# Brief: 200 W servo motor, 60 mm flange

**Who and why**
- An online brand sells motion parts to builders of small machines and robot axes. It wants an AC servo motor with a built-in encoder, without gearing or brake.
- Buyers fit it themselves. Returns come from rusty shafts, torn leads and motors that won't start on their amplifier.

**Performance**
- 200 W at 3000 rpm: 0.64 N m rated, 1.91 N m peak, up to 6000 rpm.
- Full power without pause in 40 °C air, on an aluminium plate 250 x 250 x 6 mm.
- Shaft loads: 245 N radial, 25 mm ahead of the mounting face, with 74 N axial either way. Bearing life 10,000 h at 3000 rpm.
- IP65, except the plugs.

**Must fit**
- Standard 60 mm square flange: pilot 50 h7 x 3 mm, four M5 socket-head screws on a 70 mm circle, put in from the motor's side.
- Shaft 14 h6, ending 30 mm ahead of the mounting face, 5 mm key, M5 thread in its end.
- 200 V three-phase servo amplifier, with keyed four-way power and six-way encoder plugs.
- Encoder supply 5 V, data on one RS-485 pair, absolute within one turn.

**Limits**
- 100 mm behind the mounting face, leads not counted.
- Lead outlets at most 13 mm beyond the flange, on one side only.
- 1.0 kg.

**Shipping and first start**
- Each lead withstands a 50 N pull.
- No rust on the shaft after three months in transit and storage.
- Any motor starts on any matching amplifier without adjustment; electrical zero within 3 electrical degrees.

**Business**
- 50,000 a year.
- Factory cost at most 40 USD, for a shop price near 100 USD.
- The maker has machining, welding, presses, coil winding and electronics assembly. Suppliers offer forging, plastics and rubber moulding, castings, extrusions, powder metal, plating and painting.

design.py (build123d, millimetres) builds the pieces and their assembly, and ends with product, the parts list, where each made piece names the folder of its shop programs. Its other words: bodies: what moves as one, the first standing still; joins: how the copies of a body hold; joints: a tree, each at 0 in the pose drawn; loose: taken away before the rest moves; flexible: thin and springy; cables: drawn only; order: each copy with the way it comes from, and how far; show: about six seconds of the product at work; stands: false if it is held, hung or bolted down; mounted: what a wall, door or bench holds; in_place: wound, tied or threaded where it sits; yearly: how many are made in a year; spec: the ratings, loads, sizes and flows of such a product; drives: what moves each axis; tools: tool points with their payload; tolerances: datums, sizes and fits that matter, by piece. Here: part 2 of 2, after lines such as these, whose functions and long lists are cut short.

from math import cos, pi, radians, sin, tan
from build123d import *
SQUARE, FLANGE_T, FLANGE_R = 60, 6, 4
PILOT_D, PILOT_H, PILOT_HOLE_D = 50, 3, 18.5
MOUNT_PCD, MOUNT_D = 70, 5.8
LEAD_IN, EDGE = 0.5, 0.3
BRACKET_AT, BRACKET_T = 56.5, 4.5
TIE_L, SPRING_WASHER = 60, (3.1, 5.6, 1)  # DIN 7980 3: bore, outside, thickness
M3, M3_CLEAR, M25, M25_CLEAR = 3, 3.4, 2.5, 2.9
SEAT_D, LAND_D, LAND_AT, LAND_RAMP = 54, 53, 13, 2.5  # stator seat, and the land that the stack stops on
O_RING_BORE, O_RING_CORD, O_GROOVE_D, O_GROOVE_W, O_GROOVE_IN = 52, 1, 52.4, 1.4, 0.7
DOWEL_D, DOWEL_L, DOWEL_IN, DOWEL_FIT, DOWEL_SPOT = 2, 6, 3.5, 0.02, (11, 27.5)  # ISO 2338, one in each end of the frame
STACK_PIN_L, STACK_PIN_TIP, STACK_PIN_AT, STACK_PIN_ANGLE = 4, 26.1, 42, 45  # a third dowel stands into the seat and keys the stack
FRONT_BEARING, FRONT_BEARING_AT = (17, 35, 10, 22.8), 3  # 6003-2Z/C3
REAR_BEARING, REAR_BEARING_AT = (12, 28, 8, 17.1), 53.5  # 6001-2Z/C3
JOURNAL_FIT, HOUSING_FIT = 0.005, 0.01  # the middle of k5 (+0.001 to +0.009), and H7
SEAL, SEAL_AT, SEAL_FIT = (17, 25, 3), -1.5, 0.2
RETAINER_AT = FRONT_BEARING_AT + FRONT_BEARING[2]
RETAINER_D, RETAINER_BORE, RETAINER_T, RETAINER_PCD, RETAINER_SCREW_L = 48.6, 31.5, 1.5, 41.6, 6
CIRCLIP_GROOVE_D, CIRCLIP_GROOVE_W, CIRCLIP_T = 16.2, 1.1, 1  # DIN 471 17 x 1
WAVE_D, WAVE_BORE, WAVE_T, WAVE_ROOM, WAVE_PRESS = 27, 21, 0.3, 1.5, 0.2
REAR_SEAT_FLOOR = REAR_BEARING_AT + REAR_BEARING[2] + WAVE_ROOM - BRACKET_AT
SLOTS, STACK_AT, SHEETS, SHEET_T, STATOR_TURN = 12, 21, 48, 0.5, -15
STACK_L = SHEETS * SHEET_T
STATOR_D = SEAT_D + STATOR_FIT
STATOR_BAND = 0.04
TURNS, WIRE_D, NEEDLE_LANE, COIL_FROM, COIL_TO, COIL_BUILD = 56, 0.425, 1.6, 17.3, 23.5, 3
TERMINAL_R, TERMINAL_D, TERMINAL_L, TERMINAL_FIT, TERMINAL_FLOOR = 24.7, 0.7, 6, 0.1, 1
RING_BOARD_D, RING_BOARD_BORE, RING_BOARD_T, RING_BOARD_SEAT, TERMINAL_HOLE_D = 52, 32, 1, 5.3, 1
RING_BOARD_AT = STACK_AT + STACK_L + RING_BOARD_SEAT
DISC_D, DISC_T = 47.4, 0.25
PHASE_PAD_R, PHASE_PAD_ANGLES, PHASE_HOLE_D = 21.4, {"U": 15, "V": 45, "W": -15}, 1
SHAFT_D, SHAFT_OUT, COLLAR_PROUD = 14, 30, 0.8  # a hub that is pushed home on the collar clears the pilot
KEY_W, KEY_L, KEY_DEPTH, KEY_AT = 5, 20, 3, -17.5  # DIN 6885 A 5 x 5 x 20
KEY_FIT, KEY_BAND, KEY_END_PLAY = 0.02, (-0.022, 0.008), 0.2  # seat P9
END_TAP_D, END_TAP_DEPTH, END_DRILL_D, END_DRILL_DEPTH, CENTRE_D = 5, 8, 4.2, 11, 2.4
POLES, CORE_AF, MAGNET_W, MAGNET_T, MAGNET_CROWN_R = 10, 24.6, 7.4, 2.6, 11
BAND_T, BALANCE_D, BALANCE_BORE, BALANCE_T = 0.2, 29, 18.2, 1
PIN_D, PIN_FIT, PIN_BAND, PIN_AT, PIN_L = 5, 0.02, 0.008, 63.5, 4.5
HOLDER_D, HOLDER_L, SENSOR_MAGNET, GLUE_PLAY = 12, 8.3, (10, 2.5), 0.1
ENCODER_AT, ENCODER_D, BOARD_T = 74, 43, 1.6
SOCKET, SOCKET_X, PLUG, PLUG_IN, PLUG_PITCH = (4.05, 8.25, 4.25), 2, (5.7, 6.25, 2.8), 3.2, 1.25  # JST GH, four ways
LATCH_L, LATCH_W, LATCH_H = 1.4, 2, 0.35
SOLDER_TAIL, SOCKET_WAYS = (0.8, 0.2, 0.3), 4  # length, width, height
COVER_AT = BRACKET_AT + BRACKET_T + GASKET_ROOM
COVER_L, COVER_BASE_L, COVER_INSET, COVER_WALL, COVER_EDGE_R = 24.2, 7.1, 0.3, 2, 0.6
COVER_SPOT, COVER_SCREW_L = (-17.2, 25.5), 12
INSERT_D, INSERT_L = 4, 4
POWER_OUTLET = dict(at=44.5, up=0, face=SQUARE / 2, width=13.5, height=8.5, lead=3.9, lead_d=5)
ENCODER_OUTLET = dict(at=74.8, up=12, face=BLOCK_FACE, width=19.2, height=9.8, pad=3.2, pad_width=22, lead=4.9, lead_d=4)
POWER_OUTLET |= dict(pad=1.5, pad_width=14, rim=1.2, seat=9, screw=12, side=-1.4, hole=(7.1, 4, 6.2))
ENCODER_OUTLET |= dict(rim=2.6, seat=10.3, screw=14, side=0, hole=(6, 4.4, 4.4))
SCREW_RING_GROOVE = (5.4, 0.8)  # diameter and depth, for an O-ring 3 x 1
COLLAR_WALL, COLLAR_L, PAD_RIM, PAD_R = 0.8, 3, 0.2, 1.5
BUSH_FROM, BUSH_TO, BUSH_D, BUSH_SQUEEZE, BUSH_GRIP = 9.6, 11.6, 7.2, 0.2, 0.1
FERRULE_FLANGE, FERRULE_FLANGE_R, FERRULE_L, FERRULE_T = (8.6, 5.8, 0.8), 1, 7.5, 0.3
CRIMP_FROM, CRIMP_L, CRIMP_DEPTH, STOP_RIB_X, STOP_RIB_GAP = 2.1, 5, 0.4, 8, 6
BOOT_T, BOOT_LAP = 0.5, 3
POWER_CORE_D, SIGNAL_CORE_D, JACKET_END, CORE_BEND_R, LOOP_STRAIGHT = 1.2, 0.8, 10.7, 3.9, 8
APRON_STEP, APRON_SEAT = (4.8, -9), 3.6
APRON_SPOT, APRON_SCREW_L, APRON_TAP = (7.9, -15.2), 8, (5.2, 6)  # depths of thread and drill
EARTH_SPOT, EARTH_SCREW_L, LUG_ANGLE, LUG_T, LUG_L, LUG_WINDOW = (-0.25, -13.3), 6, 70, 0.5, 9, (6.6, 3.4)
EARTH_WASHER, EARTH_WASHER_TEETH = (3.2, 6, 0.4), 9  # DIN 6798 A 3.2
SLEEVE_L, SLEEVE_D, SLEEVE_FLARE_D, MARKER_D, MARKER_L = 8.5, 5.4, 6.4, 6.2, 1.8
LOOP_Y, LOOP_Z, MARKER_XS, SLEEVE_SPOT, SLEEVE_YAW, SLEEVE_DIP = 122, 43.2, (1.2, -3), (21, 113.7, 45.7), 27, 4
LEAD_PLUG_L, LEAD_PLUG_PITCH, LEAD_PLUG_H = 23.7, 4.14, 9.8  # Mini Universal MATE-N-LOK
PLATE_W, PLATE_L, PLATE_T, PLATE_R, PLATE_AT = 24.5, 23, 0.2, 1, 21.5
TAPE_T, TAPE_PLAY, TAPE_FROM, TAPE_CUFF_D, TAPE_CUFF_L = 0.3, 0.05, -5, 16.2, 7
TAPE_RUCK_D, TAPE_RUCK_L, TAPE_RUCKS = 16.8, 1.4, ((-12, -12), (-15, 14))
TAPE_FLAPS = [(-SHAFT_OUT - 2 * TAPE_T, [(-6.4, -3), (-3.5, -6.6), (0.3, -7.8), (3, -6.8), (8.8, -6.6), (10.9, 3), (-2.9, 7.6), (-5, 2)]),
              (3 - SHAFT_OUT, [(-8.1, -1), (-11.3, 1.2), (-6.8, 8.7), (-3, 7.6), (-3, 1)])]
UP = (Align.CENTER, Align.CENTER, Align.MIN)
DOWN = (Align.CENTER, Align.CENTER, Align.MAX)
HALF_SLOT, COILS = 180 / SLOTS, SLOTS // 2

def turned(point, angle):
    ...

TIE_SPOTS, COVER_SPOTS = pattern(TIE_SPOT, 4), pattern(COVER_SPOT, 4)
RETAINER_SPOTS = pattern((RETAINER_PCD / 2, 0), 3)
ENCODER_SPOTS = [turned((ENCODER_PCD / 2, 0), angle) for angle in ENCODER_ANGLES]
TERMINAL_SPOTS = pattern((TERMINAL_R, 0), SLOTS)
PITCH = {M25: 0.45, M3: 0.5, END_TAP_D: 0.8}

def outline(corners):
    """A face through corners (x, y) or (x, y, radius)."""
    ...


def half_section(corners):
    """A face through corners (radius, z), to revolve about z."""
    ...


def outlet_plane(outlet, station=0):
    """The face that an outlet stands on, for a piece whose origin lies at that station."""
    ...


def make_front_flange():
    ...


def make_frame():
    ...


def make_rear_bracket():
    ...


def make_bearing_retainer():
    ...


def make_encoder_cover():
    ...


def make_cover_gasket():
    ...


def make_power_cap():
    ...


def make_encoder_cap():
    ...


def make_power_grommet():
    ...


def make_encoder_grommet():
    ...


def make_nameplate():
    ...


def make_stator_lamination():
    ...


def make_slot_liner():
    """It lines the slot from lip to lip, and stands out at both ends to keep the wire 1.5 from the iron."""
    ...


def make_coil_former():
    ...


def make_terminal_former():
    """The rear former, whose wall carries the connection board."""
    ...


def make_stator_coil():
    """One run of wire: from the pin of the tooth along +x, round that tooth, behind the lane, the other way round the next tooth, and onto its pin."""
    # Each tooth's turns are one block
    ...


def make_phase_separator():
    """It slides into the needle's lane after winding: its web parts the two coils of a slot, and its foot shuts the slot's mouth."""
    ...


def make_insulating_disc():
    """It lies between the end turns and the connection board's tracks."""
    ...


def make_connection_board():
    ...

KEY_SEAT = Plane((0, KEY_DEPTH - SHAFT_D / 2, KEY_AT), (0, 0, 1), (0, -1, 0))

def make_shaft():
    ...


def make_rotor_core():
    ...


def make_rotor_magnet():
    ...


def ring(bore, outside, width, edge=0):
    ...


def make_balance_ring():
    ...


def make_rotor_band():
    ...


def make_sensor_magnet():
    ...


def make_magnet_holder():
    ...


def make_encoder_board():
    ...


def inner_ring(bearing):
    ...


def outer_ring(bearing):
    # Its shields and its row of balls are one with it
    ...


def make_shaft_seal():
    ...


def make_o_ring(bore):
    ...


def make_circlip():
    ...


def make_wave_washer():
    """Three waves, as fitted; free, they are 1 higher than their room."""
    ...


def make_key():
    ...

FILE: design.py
def make_screw(d, length, head_d, head_h, key=0, crown=0, rim=0):
    """A machine screw with a hexagon socket (key) or a cross recess; a domed head rises from its rim to a flat crown."""
    with BuildPart() as part:
        with BuildSketch(Plane.XZ):
            with BuildLine():
                top, rim = (crown / 2, rim) if crown else (head_d * 0.45, head_h * 0.9)
                Polyline((top, head_h), (0, head_h), (0, -length), (d * 0.38, -length), (d / 2, d * 0.12 - length), (d / 2, 0), (head_d / 2, 0), (head_d / 2, rim))
                SagittaArc((top, head_h), (head_d / 2, rim), (head_h - rim) * 0.12)
            make_face()
        revolve(axis=Axis.Z)
        with BuildSketch(Plane.XY.offset(head_h)):
            if key:
                RegularPolygon(key / 2, 6, major_radius=False)
            else:
                Rectangle(d, d / 4)
                Rectangle(d / 4, d)
        extrude(amount=-head_h * 0.55, mode=Mode.SUBTRACT)
    return part.part


def make_cap_screw(outlet):
    """JIS B 1111 M3: its truss head spans the O-ring's groove."""
    return make_screw(M3, outlet["screw"], 6.9, 1.9, crown=1.6, rim=0.25)


def make_button_screw(length):
    """ISO 7380 M3."""
    return make_screw(M3, length, 5.7, 1.65, key=2, crown=2.4, rim=0.25)


def make_spring_washer():
    bore, outside, thickness = SPRING_WASHER
    with BuildPart() as part:
        add(ring(bore, outside, thickness))
        Box(outside, EDGE, thickness, align=(Align.MIN, Align.CENTER, Align.MIN), mode=Mode.SUBTRACT)
    return part.part


def make_earth_washer():
    bore, outside, thickness = EARTH_WASHER
    with BuildPart() as part:
        add(ring(bore, outside, thickness))
        with PolarLocations(outside / 2, EARTH_WASHER_TEETH):
            Box((outside - bore) / 2, EDGE, thickness, align=UP, mode=Mode.SUBTRACT)
    return part.part


def crimp_line(outlet, wall=0):
    """The ferrule's bore as (radius, z), crimped all round into the lead's jacket."""
    bore = outlet["lead_d"] / 2 + wall
    waist, end = bore - CRIMP_DEPTH, CRIMP_FROM + CRIMP_L
    return [(bore, 0), (bore, CRIMP_FROM), (waist, CRIMP_FROM + LEAD_IN), (waist, end - LEAD_IN), (bore, end), (bore, FERRULE_L)]


def make_lead_ferrule(outlet):
    """Its flange bears at z = 0."""
    width, height, thickness = FERRULE_FLANGE
    with BuildPart() as part:
        with BuildSketch():
            RectangleRounded(height, width, FERRULE_FLANGE_R)
            Circle(outlet["lead_d"] / 2, mode=Mode.SUBTRACT)
        extrude(amount=-thickness)
        revolve(half_section(crimp_line(outlet) + crimp_line(outlet, FERRULE_T)[::-1]), Axis.Z)
    return part.part


def make_lead_boot(outlet):
    """As shrunk: it seals the crimp, and keeps the lead from kinking at the ferrule's mouth."""
    jacket, end = outlet["lead_d"] / 2, FERRULE_L + BOOT_LAP
    outside = jacket + FERRULE_T + BOOT_T
    with BuildPart() as part:
        revolve(half_section([*crimp_line(outlet, FERRULE_T)[1:], (jacket, FERRULE_L), (jacket, end), (jacket + BOOT_T, end), (outside, FERRULE_L), (outside, CRIMP_FROM)]), Axis.Z)
    return part.part


def make_dowel(length):
    return ring(0, DOWEL_D, length, DOWEL_D / 10)


def make_terminal_pin():
    # Its barbs are left out
    return ring(0, TERMINAL_D, TERMINAL_L, TERMINAL_D / 4)


def make_insert():
    with BuildPart() as part:
        Cylinder(INSERT_D / 2, INSERT_L, align=DOWN)
        Hole(M3 / 2)
    return part.part


def make_earth_lug():
    with BuildPart() as part:
        with BuildSketch():
            Circle(2.75)
            Rectangle(LUG_L, 2, align=(Align.MIN, Align.CENTER))
            Circle(1.6, mode=Mode.SUBTRACT)
        extrude(amount=LUG_T)
        with Locations(Location((LUG_L, 0, 1.3), (0, 90, 0))):
            Cylinder(1.2, 4, align=DOWN)
            Cylinder(POWER_CORE_D / 2, 4, align=DOWN, mode=Mode.SUBTRACT)
    return part.part


def make_board_socket():
    """Its mouth is at x = 0 and faces +x; the window in its roof takes the plug's latch."""
    with BuildPart() as part:
        Box(*SOCKET, align=(Align.MAX, Align.CENTER, Align.MIN))
        with Locations((0, 0, SOCKET[2] / 2)):
            Box(2 * PLUG_IN, *PLUG[1:], mode=Mode.SUBTRACT)
            with Locations((-PLUG_IN / 2, 0, 0)):
                Box(LATCH_L + 0.1, LATCH_W + 0.2, SOCKET[2], align=UP, mode=Mode.SUBTRACT)
        # The contacts' tails lie on the board's pads, so it can be soldered only this way up
        with Locations((-SOCKET[0], 0)):
            with GridLocations(0, PLUG_PITCH, 1, SOCKET_WAYS):
                Box(*SOLDER_TAIL, align=(Align.MAX, Align.CENTER, Align.MIN))
    return part.part


def make_board_plug():
    nose, heel, top = (PLUG_IN - LATCH_L) / 2, (PLUG_IN + LATCH_L) / 2, PLUG[2] / 2
    with BuildPart() as part:
        Box(*PLUG, align=(Align.MIN, Align.CENTER, Align.CENTER))
        extrude(half_section([(nose, top), (heel, top), (heel, top + LATCH_H)]), LATCH_W / 2, both=True)
    return part.part


def make_lead_plug(columns):
    """Two rows of contacts; the lead enters at x = 0 and the keyed silos point to +x."""
    width, body = LEAD_PLUG_H + (columns - 2) * LEAD_PLUG_PITCH, LEAD_PLUG_L * 0.6
    with BuildPart() as part:
        with BuildSketch(Plane.YZ):
            RectangleRounded(width, LEAD_PLUG_H, 0.6)
        extrude(amount=body)
        with BuildSketch(Plane.YZ.offset(body)) as silos:
            with GridLocations(LEAD_PLUG_PITCH, LEAD_PLUG_PITCH, columns, 2):
                Rectangle(3.5, 3.5)
                Circle(1.2, mode=Mode.SUBTRACT)
            chamfer(silos.vertices().group_by(Axis.Y)[0], 0.7)
        extrude(amount=LEAD_PLUG_L - body)
        latch = [(body - 4, 0), (body - 2, 0), (body - 2, 1), (body + 5, 1), (body + 5, 0.3), (body + 7, 1.2), (body + 7, 2), (body - 10, 2), (body - 10, 1), (body - 4, 1)]
        extrude(outline([(x, y + width / 2) for x, y in latch]), 1.7, both=True)
    return part.part


def make_lead_sleeve():
    bore = ENCODER_OUTLET["lead_d"] / 2
    with BuildPart() as part:
        revolve(half_section([(bore, 0), (SLEEVE_FLARE_D / 2, 0), (SLEEVE_FLARE_D / 2 - EDGE, 1.5), (SLEEVE_D / 2, SLEEVE_L * 0.7), (bore + EDGE, SLEEVE_L), (bore, SLEEVE_L)]), Axis.Z)
    return part.part


def make_lead_marker():
    return ring(ENCODER_OUTLET["lead_d"], MARKER_D, MARKER_L, EDGE)


def make_shaft_tape():
    """Anti-rust tape round the shaft and the key under it, rucked at its cuff and pinched into two flaps at the end."""
    r, end, ruck = SHAFT_D / 2 + TAPE_PLAY, -SHAFT_OUT, TAPE_FROM - TAPE_CUFF_L

    def wrap(t):
        with BuildPart() as layer:
            with Locations((0, 0, end - t)):
                Cylinder(r + t, SHAFT_OUT, align=UP)
            with BuildSketch(Plane((0, 0, KEY_AT + KEY_W / 2), (0, 0, 1), (0, 1, 0))):
                SlotCenterToCenter(KEY_L, KEY_W + 2 * (TAPE_PLAY + t))
            extrude(amount=r - KEY_DEPTH + KEY_W + t)
        return layer.part

    with BuildPart() as part:
        add(wrap(TAPE_T))
        split(bisect_by=Plane.XY.offset(TAPE_FROM), keep=Keep.BOTTOM)
        revolve(half_section([(0, TAPE_FROM), (TAPE_CUFF_D / 2, TAPE_FROM), (TAPE_CUFF_D / 2 - TAPE_T, ruck + 2), (r, ruck), (0, ruck)]), Axis.Z)
        with Locations(*[Location((0, 0, station), (0, tilt, 0)) for station, tilt in TAPE_RUCKS]):
            add(ring(0, TAPE_RUCK_D, TAPE_RUCK_L, TAPE_T))
        for station, flap in TAPE_FLAPS:
            extrude(Plane.XY.offset(station) * outline(flap), TAPE_T)
        add(wrap(0), mode=Mode.SUBTRACT)
    return part.part


# ---------------------------------------------------------------- places

MOTOR = Location((0, 0, SQUARE / 2), (-90, 0, 0))
FLIP = Rot(180, 0, 0)


def at(station, spot=(0, 0), turn=0):
    return MOTOR * Location((*spot, station), (0, 0, turn))


def on_outlet(outlet, height=0, spot=(0, 0)):
    return MOTOR * outlet_plane(outlet).location * Pos(*spot, height)


def in_bush(outlet):
    return on_outlet(outlet, outlet["lead"], (BUSH_FROM, outlet["side"])) * Rot(0, 90, 0)


def on_stator(station, spot=(0, 0), turn=0):
    return at(station, turned(spot, STATOR_TURN), STATOR_TURN + turn)


STACK_MID, O_RING_IN = STACK_AT + STACK_L / 2, O_GROOVE_IN + O_GROOVE_W / 2
SHAFT_PLACE = at(0, turn=180)
LUG_PLACE = on_outlet(POWER_OUTLET, 0, EARTH_SPOT) * Rot(0, 0, LUG_ANGLE)
SOCKET_PLACE = at(ENCODER_AT + BOARD_T, (SOCKET_X, -ENCODER_OUTLET["up"]))
POWER_PLUG_PLACE = Location((10, 122, LEAD_PLUG_H / 2), (0, 0, 180))
SLEEVE_PLACE = Location(SLEEVE_SPOT, (0, 0, -SLEEVE_YAW)) * Rot(0, -90 - SLEEVE_DIP, 0)
ENCODER_PLUG_PLACE = Location((-5, 100, LEAD_PLUG_H / 2))

if __name__ == "__main__":
    lamination, liner, separator, coil = make_stator_lamination(), make_slot_liner(), make_phase_separator(), make_stator_coil()
    magnet, balance_ring, marker = make_rotor_magnet(), make_balance_ring(), make_lead_marker()
    dowel, terminal_pin = make_dowel(DOWEL_L), make_terminal_pin()
    o_ring, screw_ring, spring_washer = make_o_ring(O_RING_BORE), make_o_ring(M3), make_spring_washer()
    tie_bolt, cover_screw = make_screw(M3, TIE_L, 5.5, 3, key=2.5), make_screw(M25, COVER_SCREW_L, 4.5, 2.5, key=2)
    button_screw = make_screw(M25, RETAINER_SCREW_L, 4.7, 1.4, key=1.5, crown=1.9, rim=0.2)
    assembly = Compound(children=[
        at(0) * make_front_flange(),  # Front flange-1
        at(FLANGE_T) * make_frame(),  # Frame-1
        at(BRACKET_AT) * make_rear_bracket(),  # Rear bracket-1
        *[at(station, DOWEL_SPOT) * dowel for station in (FLANGE_T + DOWEL_IN - DOWEL_L, BRACKET_AT - DOWEL_IN)],  # Frame dowel
        at(STACK_PIN_AT, turn=STACK_PIN_ANGLE) * Location((STACK_PIN_TIP, 0, 0), (0, 90, 0)) * make_dowel(STACK_PIN_L),  # Stack dowel-1
        *[at(station) * o_ring for station in (FLANGE_T + O_RING_IN, BRACKET_AT - O_RING_IN)],  # O-ring
        *[at(BRACKET_AT + BRACKET_T, spot) * spring_washer for spot in TIE_SPOTS],  # Spring washer
        *[at(BRACKET_AT + BRACKET_T + SPRING_WASHER[2], spot) * tie_bolt for spot in TIE_SPOTS],  # Tie bolt
        at(SEAL_AT) * make_shaft_seal(),  # Shaft seal-1
        at(FRONT_BEARING_AT) * outer_ring(FRONT_BEARING),  # Front bearing outer-1
        at(FRONT_BEARING_AT) * inner_ring(FRONT_BEARING),  # Front bearing inner-1
        at(REAR_BEARING_AT) * outer_ring(REAR_BEARING),  # Rear bearing outer-1
        at(REAR_BEARING_AT) * inner_ring(REAR_BEARING),  # Rear bearing inner-1
        at(FRONT_BEARING_AT - CIRCLIP_T) * make_circlip(),  # Circlip-1
        at(REAR_BEARING_AT + REAR_BEARING[2] - WAVE_PRESS) * make_wave_washer(),  # Wave washer-1
        at(RETAINER_AT) * make_bearing_retainer(),  # Bearing retainer-1
        *[at(RETAINER_AT + RETAINER_T, spot) * button_screw for spot in RETAINER_SPOTS],  # Retainer screw
        *[on_stator(STACK_AT + k * SHEET_T) * lamination for k in range(SHEETS)],  # Stator lamination
        *[on_stator(STACK_MID, turn=(2 * k + 1) * HALF_SLOT) * liner for k in range(SLOTS)],  # Slot liner
        on_stator(STACK_AT) * FLIP * make_coil_former(),  # Coil former-1
        on_stator(STACK_AT + STACK_L) * make_terminal_former(),  # Terminal former-1
        *[on_stator(STACK_AT + STACK_L + TERMINAL_FLOOR, spot) * terminal_pin for spot in TERMINAL_SPOTS],  # Terminal pin
        *[on_stator(STACK_MID, turn=k * 360 / COILS) * coil for k in range(COILS)],  # Stator coil
        *[on_stator(STACK_MID, turn=(2 * k + 1) * HALF_SLOT) * separator for k in range(SLOTS)],  # Phase separator
        on_stator(RING_BOARD_AT - DISC_T) * make_insulating_disc(),  # Insulating disc-1
        on_stator(RING_BOARD_AT) * make_connection_board(),  # Connection board-1
        LUG_PLACE * make_earth_lug(),  # Earth lug-1
        LUG_PLACE * Pos(0, 0, LUG_T) * make_earth_washer(),  # Earth washer-1
        LUG_PLACE * Pos(0, 0, LUG_T + EARTH_WASHER[2]) * make_button_screw(EARTH_SCREW_L),  # Earth screw-1
        SHAFT_PLACE * make_shaft(),  # Shaft-1
        SHAFT_PLACE * KEY_SEAT.location * make_key(),  # Key-1
        at(STACK_AT) * make_rotor_core(),  # Rotor core-1
        *[at(STACK_AT, turn=k * 360 / POLES) * magnet for k in range(POLES)],  # Rotor magnet
        *[at(station) * balance_ring for station in (STACK_AT - BALANCE_T, STACK_AT + STACK_L)],  # Balance ring
        at(STACK_AT) * make_rotor_band(),  # Rotor band-1
        at(PIN_AT) * make_magnet_holder(),  # Magnet holder-1
        at(PIN_AT + HOLDER_L - SENSOR_MAGNET[1]) * make_sensor_magnet(),  # Sensor magnet-1
        at(ENCODER_AT) * make_encoder_board(),  # Encoder board-1
        *[at(ENCODER_AT + BOARD_T, spot) * button_screw for spot in ENCODER_SPOTS],  # Board screw
        SOCKET_PLACE * make_board_socket(),  # Board socket-1
        SOCKET_PLACE * Pos(-PLUG_IN, 0, SOCKET[2] / 2) * make_board_plug(),  # Board plug-1
        at(BRACKET_AT + BRACKET_T) * make_cover_gasket(),  # Cover gasket-1
        at(COVER_AT) * make_encoder_cover(),  # Encoder cover-1
        *[at(COVER_AT + COVER_BASE_L, spot) * cover_screw for spot in COVER_SPOTS],  # Cover screw
        on_outlet(ENCODER_OUTLET) * make_insert(),  # Insert-1
        on_outlet(POWER_OUTLET) * make_power_grommet(),  # Power grommet-1
        on_outlet(POWER_OUTLET) * make_power_cap(),  # Power cap-1
        on_outlet(POWER_OUTLET, POWER_OUTLET["seat"]) * make_cap_screw(POWER_OUTLET),  # Power cap screw-1
        on_outlet(POWER_OUTLET, APRON_SEAT, APRON_SPOT) * make_button_screw(APRON_SCREW_L),  # Apron screw-1
        on_outlet(ENCODER_OUTLET) * make_encoder_grommet(),  # Encoder grommet-1
        on_outlet(ENCODER_OUTLET) * make_encoder_cap(),  # Encoder cap-1
        on_outlet(ENCODER_OUTLET, ENCODER_OUTLET["seat"]) * make_cap_screw(ENCODER_OUTLET),  # Encoder cap screw-1
        *[on_outlet(outlet, outlet["seat"] - SCREW_RING_GROOVE[1] / 2) * screw_ring for outlet in (POWER_OUTLET, ENCODER_OUTLET)],  # Cap O-ring
        in_bush(POWER_OUTLET) * make_lead_ferrule(POWER_OUTLET),  # Power lead ferrule-1
        in_bush(ENCODER_OUTLET) * make_lead_ferrule(ENCODER_OUTLET),  # Encoder lead ferrule-1
        in_bush(POWER_OUTLET) * make_lead_boot(POWER_OUTLET),  # Power lead boot-1
        in_bush(ENCODER_OUTLET) * make_lead_boot(ENCODER_OUTLET),  # Encoder lead boot-1
        POWER_PLUG_PLACE * make_lead_plug(2),  # Power plug-1
        ENCODER_PLUG_PLACE * make_lead_plug(3),  # Encoder plug-1
        SLEEVE_PLACE * make_lead_sleeve(),  # Lead sleeve-1
        *[Location((x, LOOP_Y, LOOP_Z), (0, -90, 0)) * marker for x in MARKER_XS],  # Lead marker
        Location((0, PLATE_AT, SQUARE)) * make_nameplate(),  # Nameplate-1
        at(0) * make_shaft_tape(),  # Shaft tape-1
    ])


# ---------------------------------------------------------------- product

REAR, FRONT, RIGHT, LEFT, ABOVE, BELOW = [0, 1, 0], [0, -1, 0], [1, 0, 0], [-1, 0, 0], [0, 0, 1], [0, 0, -1]
AXIS_Z = SQUARE / 2
TIP = [0, -SHAFT_OUT, AXIS_Z]


def copies(piece, count):
    return [f"{piece}-{k + 1}" for k in range(count)]


def put(names, way, travel):
    return {"put": [names] if isinstance(names, str) else names, "from": way, "travel": travel}


def via(place, point, way):
    """A cable's point and direction, given in the coordinates of a place."""
    start = (place * Pos(*point)).position
    heading = ((place * Pos(*point) * Pos(*way)).position - start).normalized()
    return ["stator", [round(v, 2) for v in start], [round(v, 3) for v in heading]]


def free(point, way):
    return via(Location(), point, way)


def outward(angle):
    return via(at(0, turn=angle), (0, 0, 0), (1, 0, 0))[2]


def core_way(outlet, side, layer):
    """A core from the end of its lead's jacket, round a quarter turn, and in through the wall."""
    place, x = on_outlet(outlet), outlet["hole"][0]
    return [via(place, (JACKET_END, side, outlet["lead"] + layer), LEFT), *[via(place, (x - layer, side, z), BELOW) for z in (outlet["lead"] - JACKET_END + x, -COLLAR_L)]]


def phase_core(phase, side, layer, row, colour):
    """The three pass the wall side by side and lie on the connection board between two pins; their stripped ends are formed into the holes."""
    place, z = on_outlet(POWER_OUTLET, spot=(0, POWER_OUTLET["side"])), POWER_OUTLET["lead"] + layer
    top = RING_BOARD_AT + RING_BOARD_T
    flat, bend = top + POWER_CORE_D / 2 + 0.2 - POWER_OUTLET["at"], CORE_BEND_R + layer / 4
    swing = (PHASE_PAD_ANGLES[phase] + STATOR_TURN) / (2 * HALF_SLOT)
    round_pin = [via(on_stator(top, turn=PHASE_PAD_ANGLES[phase] - swing * HALF_SLOT), (PHASE_PAD_R, 0, POWER_CORE_D), (-0.3, swing, 0))] if swing else []
    end = via(on_stator(top, turn=PHASE_PAD_ANGLES[phase]), (PHASE_PAD_R, 0, 0), (abs(swing) - 1, swing, -0.55))
    through = [via(place, (JACKET_END, side, z), LEFT), via(place, (JACKET_END - bend, row, z - bend), BELOW), via(place, (flat, row, -COLLAR_L - 0.8), (0.15, 0, -1))]
    return {"d": POWER_CORE_D, "finish": f"{colour} plastic", "through": [*through, *round_pin, end]}


def earth_core(side, layer):
    """It stays under the cap, and ends on the frame."""
    start = via(on_outlet(POWER_OUTLET), (JACKET_END, POWER_OUTLET["side"] + side, POWER_OUTLET["lead"] + layer), LEFT)
    past_boss = via(on_outlet(POWER_OUTLET), (6, -1.9, 2.9), (-1, -0.25, -0.7))
    return {"d": POWER_CORE_D, "finish": "green plastic", "through": [start, past_boss, via(LUG_PLACE, (LUG_L, 0, 1.3), LEFT)]}


def signal_core(way, side, layer, colour):
    """It makes one turn behind the board, so that the cover lifts far enough for fingers to reach the plug."""
    across = (way - 1.5) * PLUG_PITCH
    r, high, low = ENCODER_OUTLET["up"] - across, ENCODER_OUTLET["at"] + ENCODER_OUTLET["hole"][0], ENCODER_AT + BOARD_T + SOCKET[2] / 2
    turn = [((0, -r, high), (-1, 0, 0)), ((-r, 0, high), (0, 1, 0)), ((0, r, high), (1, 0, 0)), ((LOOP_STRAIGHT, r, high), (1, 0, 0)),
            ((LOOP_STRAIGHT + r, 0, (high + low) / 2), (0, -1, -0.2)), ((LOOP_STRAIGHT, -r, low), (-1, 0, 0))]
    end = via(SOCKET_PLACE, (PLUG[0] - PLUG_IN, across, SOCKET[2] / 2), LEFT)
    return {"d": SIGNAL_CORE_D, "finish": f"{colour} plastic", "through": [*core_way(ENCODER_OUTLET, side, layer), *[via(MOTOR, *step) for step in turn], end]}


def lead_way(outlet):
    return [via(on_outlet(outlet), (x, outlet["side"], outlet["lead"]), RIGHT) for x in (JACKET_END, BUSH_FROM + FERRULE_L + BOOT_LAP)]


def bought_ferrule(outlet):
    return {"bought": f"flanged crimp ferrule for {outlet['lead_d']} mm cable, blackened brass", "material": "brass C260", "finish": "blackened steel", "grams": 0.5}


def bought_boot(outlet):
    return {"bought": f"adhesive-lined heat-shrink sleeve for {outlet['lead_d']} mm cable, 125 C", "material": "rubber EPDM", "finish": "black rubber", "grams": 0.15}


def bought_cap_screw(length):
    return {"bought": f"truss head screw JIS B 1111 M3x{length}", "material": "bolt steel 23MnB4", "finish": "blackened steel", "grams": 0.9,
            "threads": [{"male": True, "d": M3, "pitch": PITCH[M3], "from": [0, 0, 0], "to": [0, 0, -length]}]}


BLACK_PAINT, BLACK_PLASTIC = "#4a4b4e paint", "#2b2b2d plastic"
# The sensor magnet's poles stray by several degrees, so no key could fix the commutation angle: it is measured on each closed motor, and again if the board is taken off
PHASING = ("calibrate and phase the encoder: turn the shaft against a master encoder and store the error table; then store the angle at which the back voltage "
           "of U rises through zero as the sensor's zero, in its EEPROM; the nameplate goes on only if a run both ways finds it within 2 electrical degrees")
# The tape ends ahead of the collar, and can't follow it into the flange
OILING = "brush the shaft's collar, and the 1.2 mm of shaft ahead of it, with a rust-preventive oil that NBR tolerates, up to the seal's lip"

product = {
    "name": "AC servo motor, 60 mm flange, 200 W",
    "yearly": 50000,
    "pieces": {
        "Front flange": {"folder": "front_flange", "material": "aluminium A380", "finish": "aluminium"},
        "Frame": {"folder": "frame", "material": "aluminium 6063-T6", "finish": BLACK_PAINT},
        "Rear bracket": {"folder": "rear_bracket", "material": "aluminium A380", "finish": BLACK_PAINT},
        "Bearing retainer": {"folder": "bearing_retainer", "material": "structural steel S355", "finish": "zinc steel"},
        "Stator lamination": {"folder": "stator_lamination", "material": "electrical steel M400-50A", "finish": "steel"},  # EN 10106, coated with insulating bonding varnish
        "Slot liner": {"folder": "slot_liner", "material": "PET", "finish": "white plastic"},  # PET film between two aramid papers, class F
        "Coil former": {"folder": "coil_former", "material": "PPS-GF40", "finish": "#b9a583 plastic"},
        "Terminal former": {"folder": "terminal_former", "material": "PPS-GF40", "finish": "#b9a583 plastic"},
        "Phase separator": {"folder": "phase_separator", "material": "PPS-GF40", "finish": "#b9a583 plastic"},
        "Insulating disc": {"folder": "insulating_disc", "material": "PET", "finish": "white plastic"},  # the liners' laminate, self-adhesive
        "Connection board": {"folder": "connection_board", "material": "FR4", "finish": "green plastic"},
        "Shaft": {"folder": "shaft", "material": "steel C45", "finish": "steel",
                  "threads": [{"male": False, "d": END_TAP_D, "pitch": PITCH[END_TAP_D], "from": [0, 0, -SHAFT_OUT], "to": [0, 0, END_TAP_DEPTH - SHAFT_OUT]}]},
        "Rotor core": {"folder": "rotor_core", "material": "sintered steel", "finish": "steel"},
        "Balance ring": {"folder": "balance_ring", "material": "brass C260", "finish": "brass"},
        "Magnet holder": {"folder": "magnet_holder", "material": "brass C360", "finish": "brass"},
        "Encoder board": {"folder": "encoder_board", "material": "FR4", "finish": "green plastic"},
        "Cover gasket": {"folder": "cover_gasket", "material": "rubber NBR", "finish": "black rubber"},
        "Encoder cover": {"folder": "encoder_cover", "material": "PBT-GF30 V0", "finish": "#4a4b4e plastic"},
        "Power cap": {"folder": "power_cap", "material": "PBT-GF30 V0", "finish": BLACK_PLASTIC},
        "Encoder cap": {"folder": "encoder_cap", "material": "PBT-GF30 V0", "finish": BLACK_PLASTIC},
        "Power grommet": {"folder": "power_grommet", "material": "rubber NBR", "finish": "black rubber"},
        "Encoder grommet": {"folder": "encoder_grommet", "material": "rubber NBR", "finish": "black rubber"},
        "Nameplate": {"folder": "nameplate", "material": "PET", "finish": "white plastic"},  # its print carries the hot-surface sign
        "O-ring": {"bought": "ORING 52x1", "material": "rubber NBR"},
        "Cap O-ring": {"bought": "ORING 3x1", "material": "rubber NBR"},
        "Tie bolt": {"bought": "ISO4762 M3x60", "finish": "blackened steel"},
        "Retainer screw": {"bought": "ISO7380 M2.5x6"},
        "Board screw": {"bought": "ISO7380 M2.5x6"},
        "Cover screw": {"bought": "ISO4762 M2.5x12", "finish": "blackened steel"},
        "Earth screw": {"bought": "ISO7380 M3x6", "finish": "zinc steel"},
        "Apron screw": {"bought": "ISO7380 M3x8", "finish": "blackened steel"},
        "Frame dowel": {"bought": "ISO2338 2x6"},
        "Stack dowel": {"bought": "ISO2338 2x4"},
        "Terminal pin": {"bought": "barbed bobbin pin 0.7x6, tinned", "material": "phosphor bronze", "finish": "tin", "grams": 0.02},
        "Power cap screw": bought_cap_screw(POWER_OUTLET["screw"]),
        "Encoder cap screw": bought_cap_screw(ENCODER_OUTLET["screw"]),
        "Spring washer": {"bought": "spring lock washer DIN 7980 3", "material": "spring steel", "finish": "blackened steel", "grams": 0.1},
        "Earth washer": {"bought": "serrated lock washer DIN 6798 A 3.2", "material": "spring steel", "finish": "zinc steel", "grams": 0.06},
        "Power lead ferrule": bought_ferrule(POWER_OUTLET),
        "Encoder lead ferrule": bought_ferrule(ENCODER_OUTLET),
        "Power lead boot": bought_boot(POWER_OUTLET),
        "Encoder lead boot": bought_boot(ENCODER_OUTLET),
        "Insert": {"bought": "INSERT M3x4"},
        "Front bearing outer": {"bought": "BEARING 6003", "suffix": "2Z/C3", "grams": 29},
        "Front bearing inner": {"bought": "BEARING 6003", "suffix": "2Z/C3", "grams": 12},
        "Rear bearing outer": {"bought": "BEARING 6001", "suffix": "2Z/C3", "grams": 16},
        "Rear bearing inner": {"bought": "BEARING 6001", "suffix": "2Z/C3", "grams": 6},
        "Sensor magnet": {"bought": "MAGNET 10x2.5"},  # N35SH, magnetised across its diameter
        "Shaft seal": {"bought": "radial shaft lip seal G 17x25x3, NBR", "material": "rubber NBR", "finish": "black rubber", "grams": 1.5},
        "Circlip": {"bought": "circlip DIN 471 17x1", "material": "spring steel", "finish": "blackened steel", "grams": 0.8, "flexible": True},
        "Wave washer": {"bought": "wave spring washer 21x27x0.3 for a 28 mm bearing, free height 2.5, 50 N at 1.5", "material": "spring steel", "finish": "blackened steel", "grams": 0.5, "flexible": True},
        "Key": {"bought": "parallel key DIN 6885 A 5x5x20", "material": "steel C45", "finish": "steel", "grams": 3.7},
        "Stator coil": {"bought": f"enamelled copper winding wire {WIRE_D} mm, class H, 2 x {TURNS} turns", "material": "copper", "finish": "copper", "grams": 10},  # the wire is bought, and the maker winds it
        "Rotor magnet": {"bought": "NdFeB N48SH loaf magnet 24x7.4x2.6", "material": "NdFeB", "finish": "nickel", "grams": 3.2},
        "Rotor band": {"bought": "resin-glass banding tape 24x0.2", "material": "glass fibre", "finish": "#c9b877 plastic", "grams": 0.8},
        "Earth lug": {"bought": "crimp ring terminal M3, 0.25 to 0.5 mm2", "material": "copper", "finish": "tin", "grams": 0.2},
        "Board socket": {"bought": "JST GH socket SM04B-GHS-TB, 4 ways, 1 A, 105 C", "material": "PA9T V0", "finish": "#e6e0cc plastic", "grams": 0.2},
        "Board plug": {"bought": "JST GH plug GHR-04V-S, 4 ways, 1 A, 105 C", "material": "PBT V0", "finish": "white plastic", "grams": 0.1},
        "Power plug": {"bought": "Mini Universal MATE-N-LOK plug 172167-1, 4 ways, 600 V 9 A", "material": "PA66 V0", "finish": "#e6e0cc plastic", "grams": 3},
        "Encoder plug": {"bought": "Mini Universal MATE-N-LOK plug 172168-1, 6 ways", "material": "PA66 V0", "finish": "#e6e0cc plastic", "grams": 4},
        "Lead sleeve": {"bought": "rubber cable sleeve 4x8.5", "material": "rubber CR", "finish": "black rubber", "grams": 0.3},
        "Lead marker": {"bought": "cable marker ring for 4 mm cable", "material": "PVC", "finish": "#3b3c3f plastic", "grams": 0.1},
        "Shaft tape": {"bought": "anti-rust paper tape, 30 mm wide", "material": "card", "finish": "#e8a45e plastic", "grams": 0.6},  # oiled crepe paper
    },
    "bodies": {
        "stator": ["Front flange-1", "Frame-1", "Rear bracket-1"],
        "rotor": ["Shaft-1", "Key-1", "Rotor core-1", *copies("Rotor magnet", POLES), *copies("Balance ring", 2), "Rotor band-1", "Front bearing inner-1", "Rear bearing inner-1",
                  "Circlip-1", "Magnet holder-1", "Sensor magnet-1"],
        "tape": ["Shaft tape-1"],
    },
    "joins": [
        # Bonding varnish on the strip holds the laminations together once it is baked
        *[[a, b, "glue"] for a, b in zip(copies("Stator lamination", SHEETS), copies("Stator lamination", SHEETS)[1:])],
        # The stack is shrunk into the frame, which is heated to 180 C for it
        *[[sheet, "Frame-1", "press"] for sheet in copies("Stator lamination", SHEETS)],
        *[[name, "Frame-1", "press"] for name in [*copies("Frame dowel", 2), "Stack dowel-1"]],
        # Class F impregnating resin bonds liners, formers, coils and separators
        *[[name, "Stator lamination-1", "glue"] for name in copies("Slot liner", SLOTS)],
        *[[name, liner, "glue"] for name, liner in zip(copies("Phase separator", SLOTS), copies("Slot liner", SLOTS))],
        ["Coil former-1", "Stator lamination-1", "glue"],
        ["Terminal former-1", f"Stator lamination-{SHEETS}", "glue"],
        *[[name, end, "glue"] for name in copies("Stator coil", COILS) for end in ("Coil former-1", "Terminal former-1")],
        *[[pin, "Terminal former-1", "press"] for pin in copies("Terminal pin", SLOTS)],
        *[[pin, f"Stator coil-{k // 2 + 1}", "solder"] for k, pin in enumerate(copies("Terminal pin", SLOTS))],
        *[[pin, "Connection board-1", "solder"] for pin in copies("Terminal pin", SLOTS)],
        ["Insulating disc-1", "Connection board-1", "glue"],
        ["Rotor core-1", "Shaft-1", "press"],
        # Heat-cured epoxy holds magnets, balance rings and band
        *[[name, "Rotor core-1", "glue"] for name in copies("Rotor magnet", POLES) + copies("Balance ring", 2)],
        *[["Rotor band-1", name, "glue"] for name in copies("Rotor magnet", POLES)],
        ["Front bearing inner-1", "Shaft-1", "press"],
        ["Rear bearing inner-1", "Shaft-1", "press"],
        ["Key-1", "Shaft-1", "press"],  # h9 in P9 is a transition fit: the tape, and in use the hub, keeps the key in
        ["Magnet holder-1", "Shaft-1", "press"],
        ["Sensor magnet-1", "Magnet holder-1", "glue"],
        ["Shaft seal-1", "Front flange-1", "press"],
        ["Insert-1", "Encoder cover-1", "press"],  # pushed in hot, and held by its knurl
        ["Board socket-1", "Encoder board-1", "solder"],
        ["Board plug-1", "Board socket-1", "snap"],
        ["Power lead boot-1", "Power lead ferrule-1", "glue"],
        ["Encoder lead boot-1", "Encoder lead ferrule-1", "glue"],
        ["Nameplate-1", "Frame-1", "glue"],
        # Screws without a lock washer come with a locking adhesive on their threads
        *[[name, "Front flange-1", "glue"] for name in copies("Retainer screw", 3)],
        *[[name, "Rear bracket-1", "glue"] for name in copies("Board screw", 3) + copies("Cover screw", 4)],
        ["Power cap screw-1", "Frame-1", "glue"],
        ["Apron screw-1", "Frame-1", "glue"],
        ["Encoder cap screw-1", "Insert-1", "glue"],
    ],
    # Bands lie on the sizes as drawn: the journals come to k5, the bearing seats to H7, the keyseat to P9 and the magnet holder's pin to about s6
    "tolerances": {
        "Shaft": {"features": [
            {"at": [0, 0, KEY_AT], "d": SHAFT_D, "size": "h6"},
            {"at": [0, 0, FRONT_BEARING_AT + FRONT_BEARING[2] / 2], "d": FRONT_BEARING[0] + JOURNAL_FIT, "size": "js5"},
            {"at": [0, 0, REAR_BEARING_AT + REAR_BEARING[2] / 2], "d": REAR_BEARING[0] + JOURNAL_FIT, "size": "js5"},
            {"at": [0, (KEY_DEPTH - SHAFT_D) / 2, KEY_AT + (KEY_L + KEY_END_PLAY) / 2], "size": list(KEY_BAND)},
            {"at": [0, 0, PIN_AT + PIN_L / 2], "d": PIN_D + PIN_FIT, "size": [0, PIN_BAND]}]},
        "Front flange": {"features": [{"at": [PILOT_D / 2, 0, -PILOT_H / 2], "size": "h7"}, {"at": [0, 0, FRONT_BEARING_AT + FRONT_BEARING[2] / 2], "size": "JS7"}]},
        "Rear bracket": {"features": [{"at": [0, 0, REAR_SEAT_FLOOR / 2], "size": "JS7"}]},
        "Frame": {"features": [{"at": [-SEAT_D / 2, 0, STACK_MID - FLANGE_T], "size": "H6"}]},
        "Stator lamination": {"features": [{"at": [-STATOR_D / 2, 0, SHEET_T / 2], "size": [-STATOR_BAND, STATOR_BAND]}]},
    },
    "joints": [
        {"name": "shaft", "type": "hinge", "on": "stator", "moves": "rotor", "at": [0, FRONT_BEARING_AT + FRONT_BEARING[2] / 2, AXIS_Z], "axis": FRONT},
        # The tape is peeled off before use
        {"name": "unwrap", "type": "slide", "on": "rotor", "moves": "tape", "at": TIP, "axis": FRONT, "range": [0, 45], "loose": True},
    ],
    # 4 x 56 turns a phase link 0.032 Wb when hot: 0.34 N m an ampere, and 132 V between lines at the top speed of 6000 rpm when cold.
    # Rated torque holds to 3000 rpm, at 2 A. The winding, 1.95 ohms a phase when cold, then loses 34 W, and iron, seal and bearings 14 W.
    # With the flange on an aluminium plate 250 x 250 x 6 in air of 40 C, the housing runs near 90 C, the encoder near 95 C and the winding near 115 C (class F: 155 C).
    "drives": [{"joint": "shaft", "by": ["Stator coil-1", "Rotor magnet-1"], "rated": 0.64, "peak": 1.91, "speed": 36000, "brake": False}],
    "tools": [{"on": "Shaft-1", "at": [0, KEY_AT, AXIS_Z], "payload_kg": 1}],  # an estimate: a balanced pulley with 15 times the rotor's inertia
    # Both rails come from the servo amplifier in its cabinet, which also holds the fuses, the overload trip and the stop circuit.
    #   Motor: 200 V three-phase PWM, 2 A rated, 6.3 A peak. Power plug, lead of 4 x 0.3 mm2, cores U, V, W to the connection board, twelve pins, six double coils.
    #   Earth: the fourth core ends in a lug with a screw of its own on a bare patch of the frame; the frame's seat and end faces, also bare, earth stack, flange and bracket.
    #   Encoder: 5 V, 0.1 A, and one RS-485 pair. Encoder plug, lead of 2 x 2 x 0.13 mm2, board plug, encoder board. The lead's screen is earthed through the encoder plug only.
    #   The encoder reports its temperature with the angle, and the amplifier trips at 105 C. It is absolute over one turn, and the amplifier counts the turns.
    #   There is no brake and no fan.
    "cables": [
        {"d": POWER_OUTLET["lead_d"], "finish": "black rubber", "through": [
            *lead_way(POWER_OUTLET), free((33, 84, 28.4), (-0.05, 1, -0.05)), free((30, 109, 15), (-0.35, 1, -0.9)), via(POWER_PLUG_PLACE, (0, 0, 0), RIGHT)]},
        phase_core("U", 0.6, -0.6, 0, "red"),
        phase_core("V", -0.6, -0.6, -1.3, "white"),
        phase_core("W", 0.6, 0.6, 1.3, "black"),
        earth_core(-0.6, 0.6),
        {"d": ENCODER_OUTLET["lead_d"], "finish": "black rubber", "through": [
            *lead_way(ENCODER_OUTLET), free((28, 105.7, 43.2), (-0.55, 1, 0.35)), *[via(SLEEVE_PLACE, (0, 0, z), ABOVE) for z in (1, SLEEVE_L - 1)],
            *[free((x - MARKER_L / 2, LOOP_Y, LOOP_Z), LEFT) for x in MARKER_XS],
            free((-9.3, 123, 43.4), (-1, 0.4, 0)), free((-20.5, 132, 31), (0.05, 0.25, -1)), free((-23, 109.5, 3.5), (0.65, -1, 0)), via(ENCODER_PLUG_PLACE, (0, 0, 0), RIGHT)]},
        signal_core(0, 0.45, 0.45, "red"),
        signal_core(1, 0.45, -0.45, "black"),
        signal_core(2, -0.45, -0.45, "blue"),
        signal_core(3, -0.45, 0.45, "white"),
    ],
    "order": [
        {"group": "connection", "steps": [{"put": ["Connection board-1"]}, put("Insulating disc-1", FRONT, 5)]},
        {"group": "wound stator", "steps": [
            # The sheets are stacked and baked, burr down, in a nest with a key for each of the two unlike rim notches: a sheet fits it one way only
            {"put": ["Stator lamination-1"]},
            *[put(sheet, REAR, 5) for sheet in copies("Stator lamination", SHEETS)[1:]],
            put(copies("Slot liner", SLOTS), REAR, 30),
            put("Coil former-1", FRONT, 15),
            put("Terminal former-1", REAR, 15),
            put(copies("Terminal pin", SLOTS), REAR, 10),
            {"put": copies("Stator coil", COILS), "in_place": "wound"},  # the needle wraps each end round its pin, and the wraps are dip-soldered
            put(copies("Phase separator", SLOTS), FRONT, 40),
            put("@connection", REAR, 10),  # impregnation follows, with the stack's rim and the three phase pads masked
        ]},

        # Each ferrule is crimped on its lead, and drawn into its bush from inside
        {"group": "power lead", "steps": [{"put": ["Power grommet-1"]}, put("Power lead ferrule-1", FRONT, 25), put("Power lead boot-1", REAR, 10)]},
        {"group": "encoder lead", "steps": [{"put": ["Encoder grommet-1"]}, put("Encoder lead ferrule-1", FRONT, 25), put("Encoder lead boot-1", REAR, 10)]},
        # The phase cores are soldered to the connection board through the frame's open end; no wire goes to the bracket
        {"group": "framed stator", "steps": [
            {"put": ["Frame-1"]},
            put("Frame dowel-1", FRONT, 10),
            put("Frame dowel-2", REAR, 10),
            put("Stack dowel-1", outward(STACK_PIN_ANGLE), 15),
            put("@wound stator", REAR, 45),
            put("@power lead", RIGHT, 10),
            put("Earth lug-1", RIGHT, 10),
            put("Earth washer-1", RIGHT, 10),
            put("Earth screw-1", RIGHT, 15),
            put("Power cap-1", RIGHT, 15),
            put("Cap O-ring-1", RIGHT, 5),
            put(["Power cap screw-1", "Apron screw-1"], RIGHT, 20),
        ]},
        {"group": "rotor", "steps": [
            {"put": ["Shaft-1"]},
            put("Balance ring-1", REAR, 50),
            put("Rotor core-1", REAR, 50),
            *[put(name, outward(k * 360 / POLES), 10) for k, name in enumerate(copies("Rotor magnet", POLES))],
            put("Balance ring-2", REAR, 30),
            {"put": ["Rotor band-1"], "in_place": "wound"},
            put(["Front bearing inner-1", "Front bearing outer-1"], FRONT, 50),
            put("Circlip-1", FRONT, 40),
            put(["Rear bearing inner-1", "Rear bearing outer-1"], REAR, 20),
        ]},
        {"group": "bracket", "steps": [
            {"put": ["Rear bracket-1"]},
            put("O-ring-2", FRONT, 10),
            put("Wave washer-1", FRONT, 15),
        ]},
        {"group": "encoder", "steps": [{"put": ["Encoder board-1"]}, put("Board socket-1", REAR, 10)]},
        {"group": "cover", "steps": [
            {"put": ["Encoder cover-1"]},
            put("Insert-1", RIGHT, 10),
            put("@encoder lead", RIGHT, 15),
            put("Encoder cap-1", RIGHT, 15),
            put("Cap O-ring-2", RIGHT, 5),
            put("Encoder cap screw-1", RIGHT, 20),
        ]},
        {"put": ["Front flange-1"]},
        put("Shaft seal-1", REAR, 20),
        put("O-ring-1", REAR, 10),
        put("@rotor", REAR, 50),
        put("Bearing retainer-1", REAR, 60),
        put(copies("Retainer screw", 3), REAR, 65),
        put("@framed stator", REAR, 65),
        put("@bracket", REAR, 20),
        put(copies("Spring washer", 4), REAR, 15),
        put(copies("Tie bolt", 4), REAR, 80),
        put("Magnet holder-1", REAR, 15),
        put("Sensor magnet-1", REAR, 10),
        put("@encoder", REAR, 10),
        put(copies("Board screw", 3), REAR, 15),
        put("Cover gasket-1", REAR, 20),
        put("Board plug-1", RIGHT, 35),  # its contacts pass the cover's grommet bare
        put("@cover", REAR, 25),
        put(copies("Cover screw", 4), REAR, 35),
        put(["Lead sleeve-1", *copies("Lead marker", 2)], LEFT, 20),
        put(["Power plug-1", "Encoder plug-1"], ABOVE, 20),
        put("Nameplate-1", ABOVE, 10) | {"first": PHASING},
        put("Key-1", BELOW, 10) | {"first": OILING},
        {"put": ["Shaft tape-1"], "in_place": "wound"},
    ],
    "show": [
        {"move": {"unwrap": 45}, "seconds": 1},
        {"move": {"shaft": 90}, "seconds": 0.6},
        {"move": {"shaft": 180}, "seconds": 0.6},
        {"move": {"shaft": 1260}, "seconds": 2.4, "steady": True},
        {"move": {"shaft": 720}, "seconds": 1.4},
    ],
    "stands": False,  # in use it hangs on its flange by four M5 screws of the machine
    "mounted": ["Front flange-1"],
    "spec": {
        "grams": 900,
        "volts": 200, "watts": 200, "ip": 65,  # watts at the shaft; IP65 holds for the motor and not for its plugs
        "mates": [["Front flange-1", f"PCD {MOUNT_PCD}"], ["Shaft-1", f"M{END_TAP_D}"]],
        "loads": [{"on": "Shaft-1", "newtons": 245, "way": BELOW, "at": [0, 5 - SHAFT_OUT, AXIS_Z]}, {"on": "Shaft-1", "newtons": 74, "way": REAR, "at": TIP}, {"joint": "shaft", "newton_metres": 1.91}],
    },
}
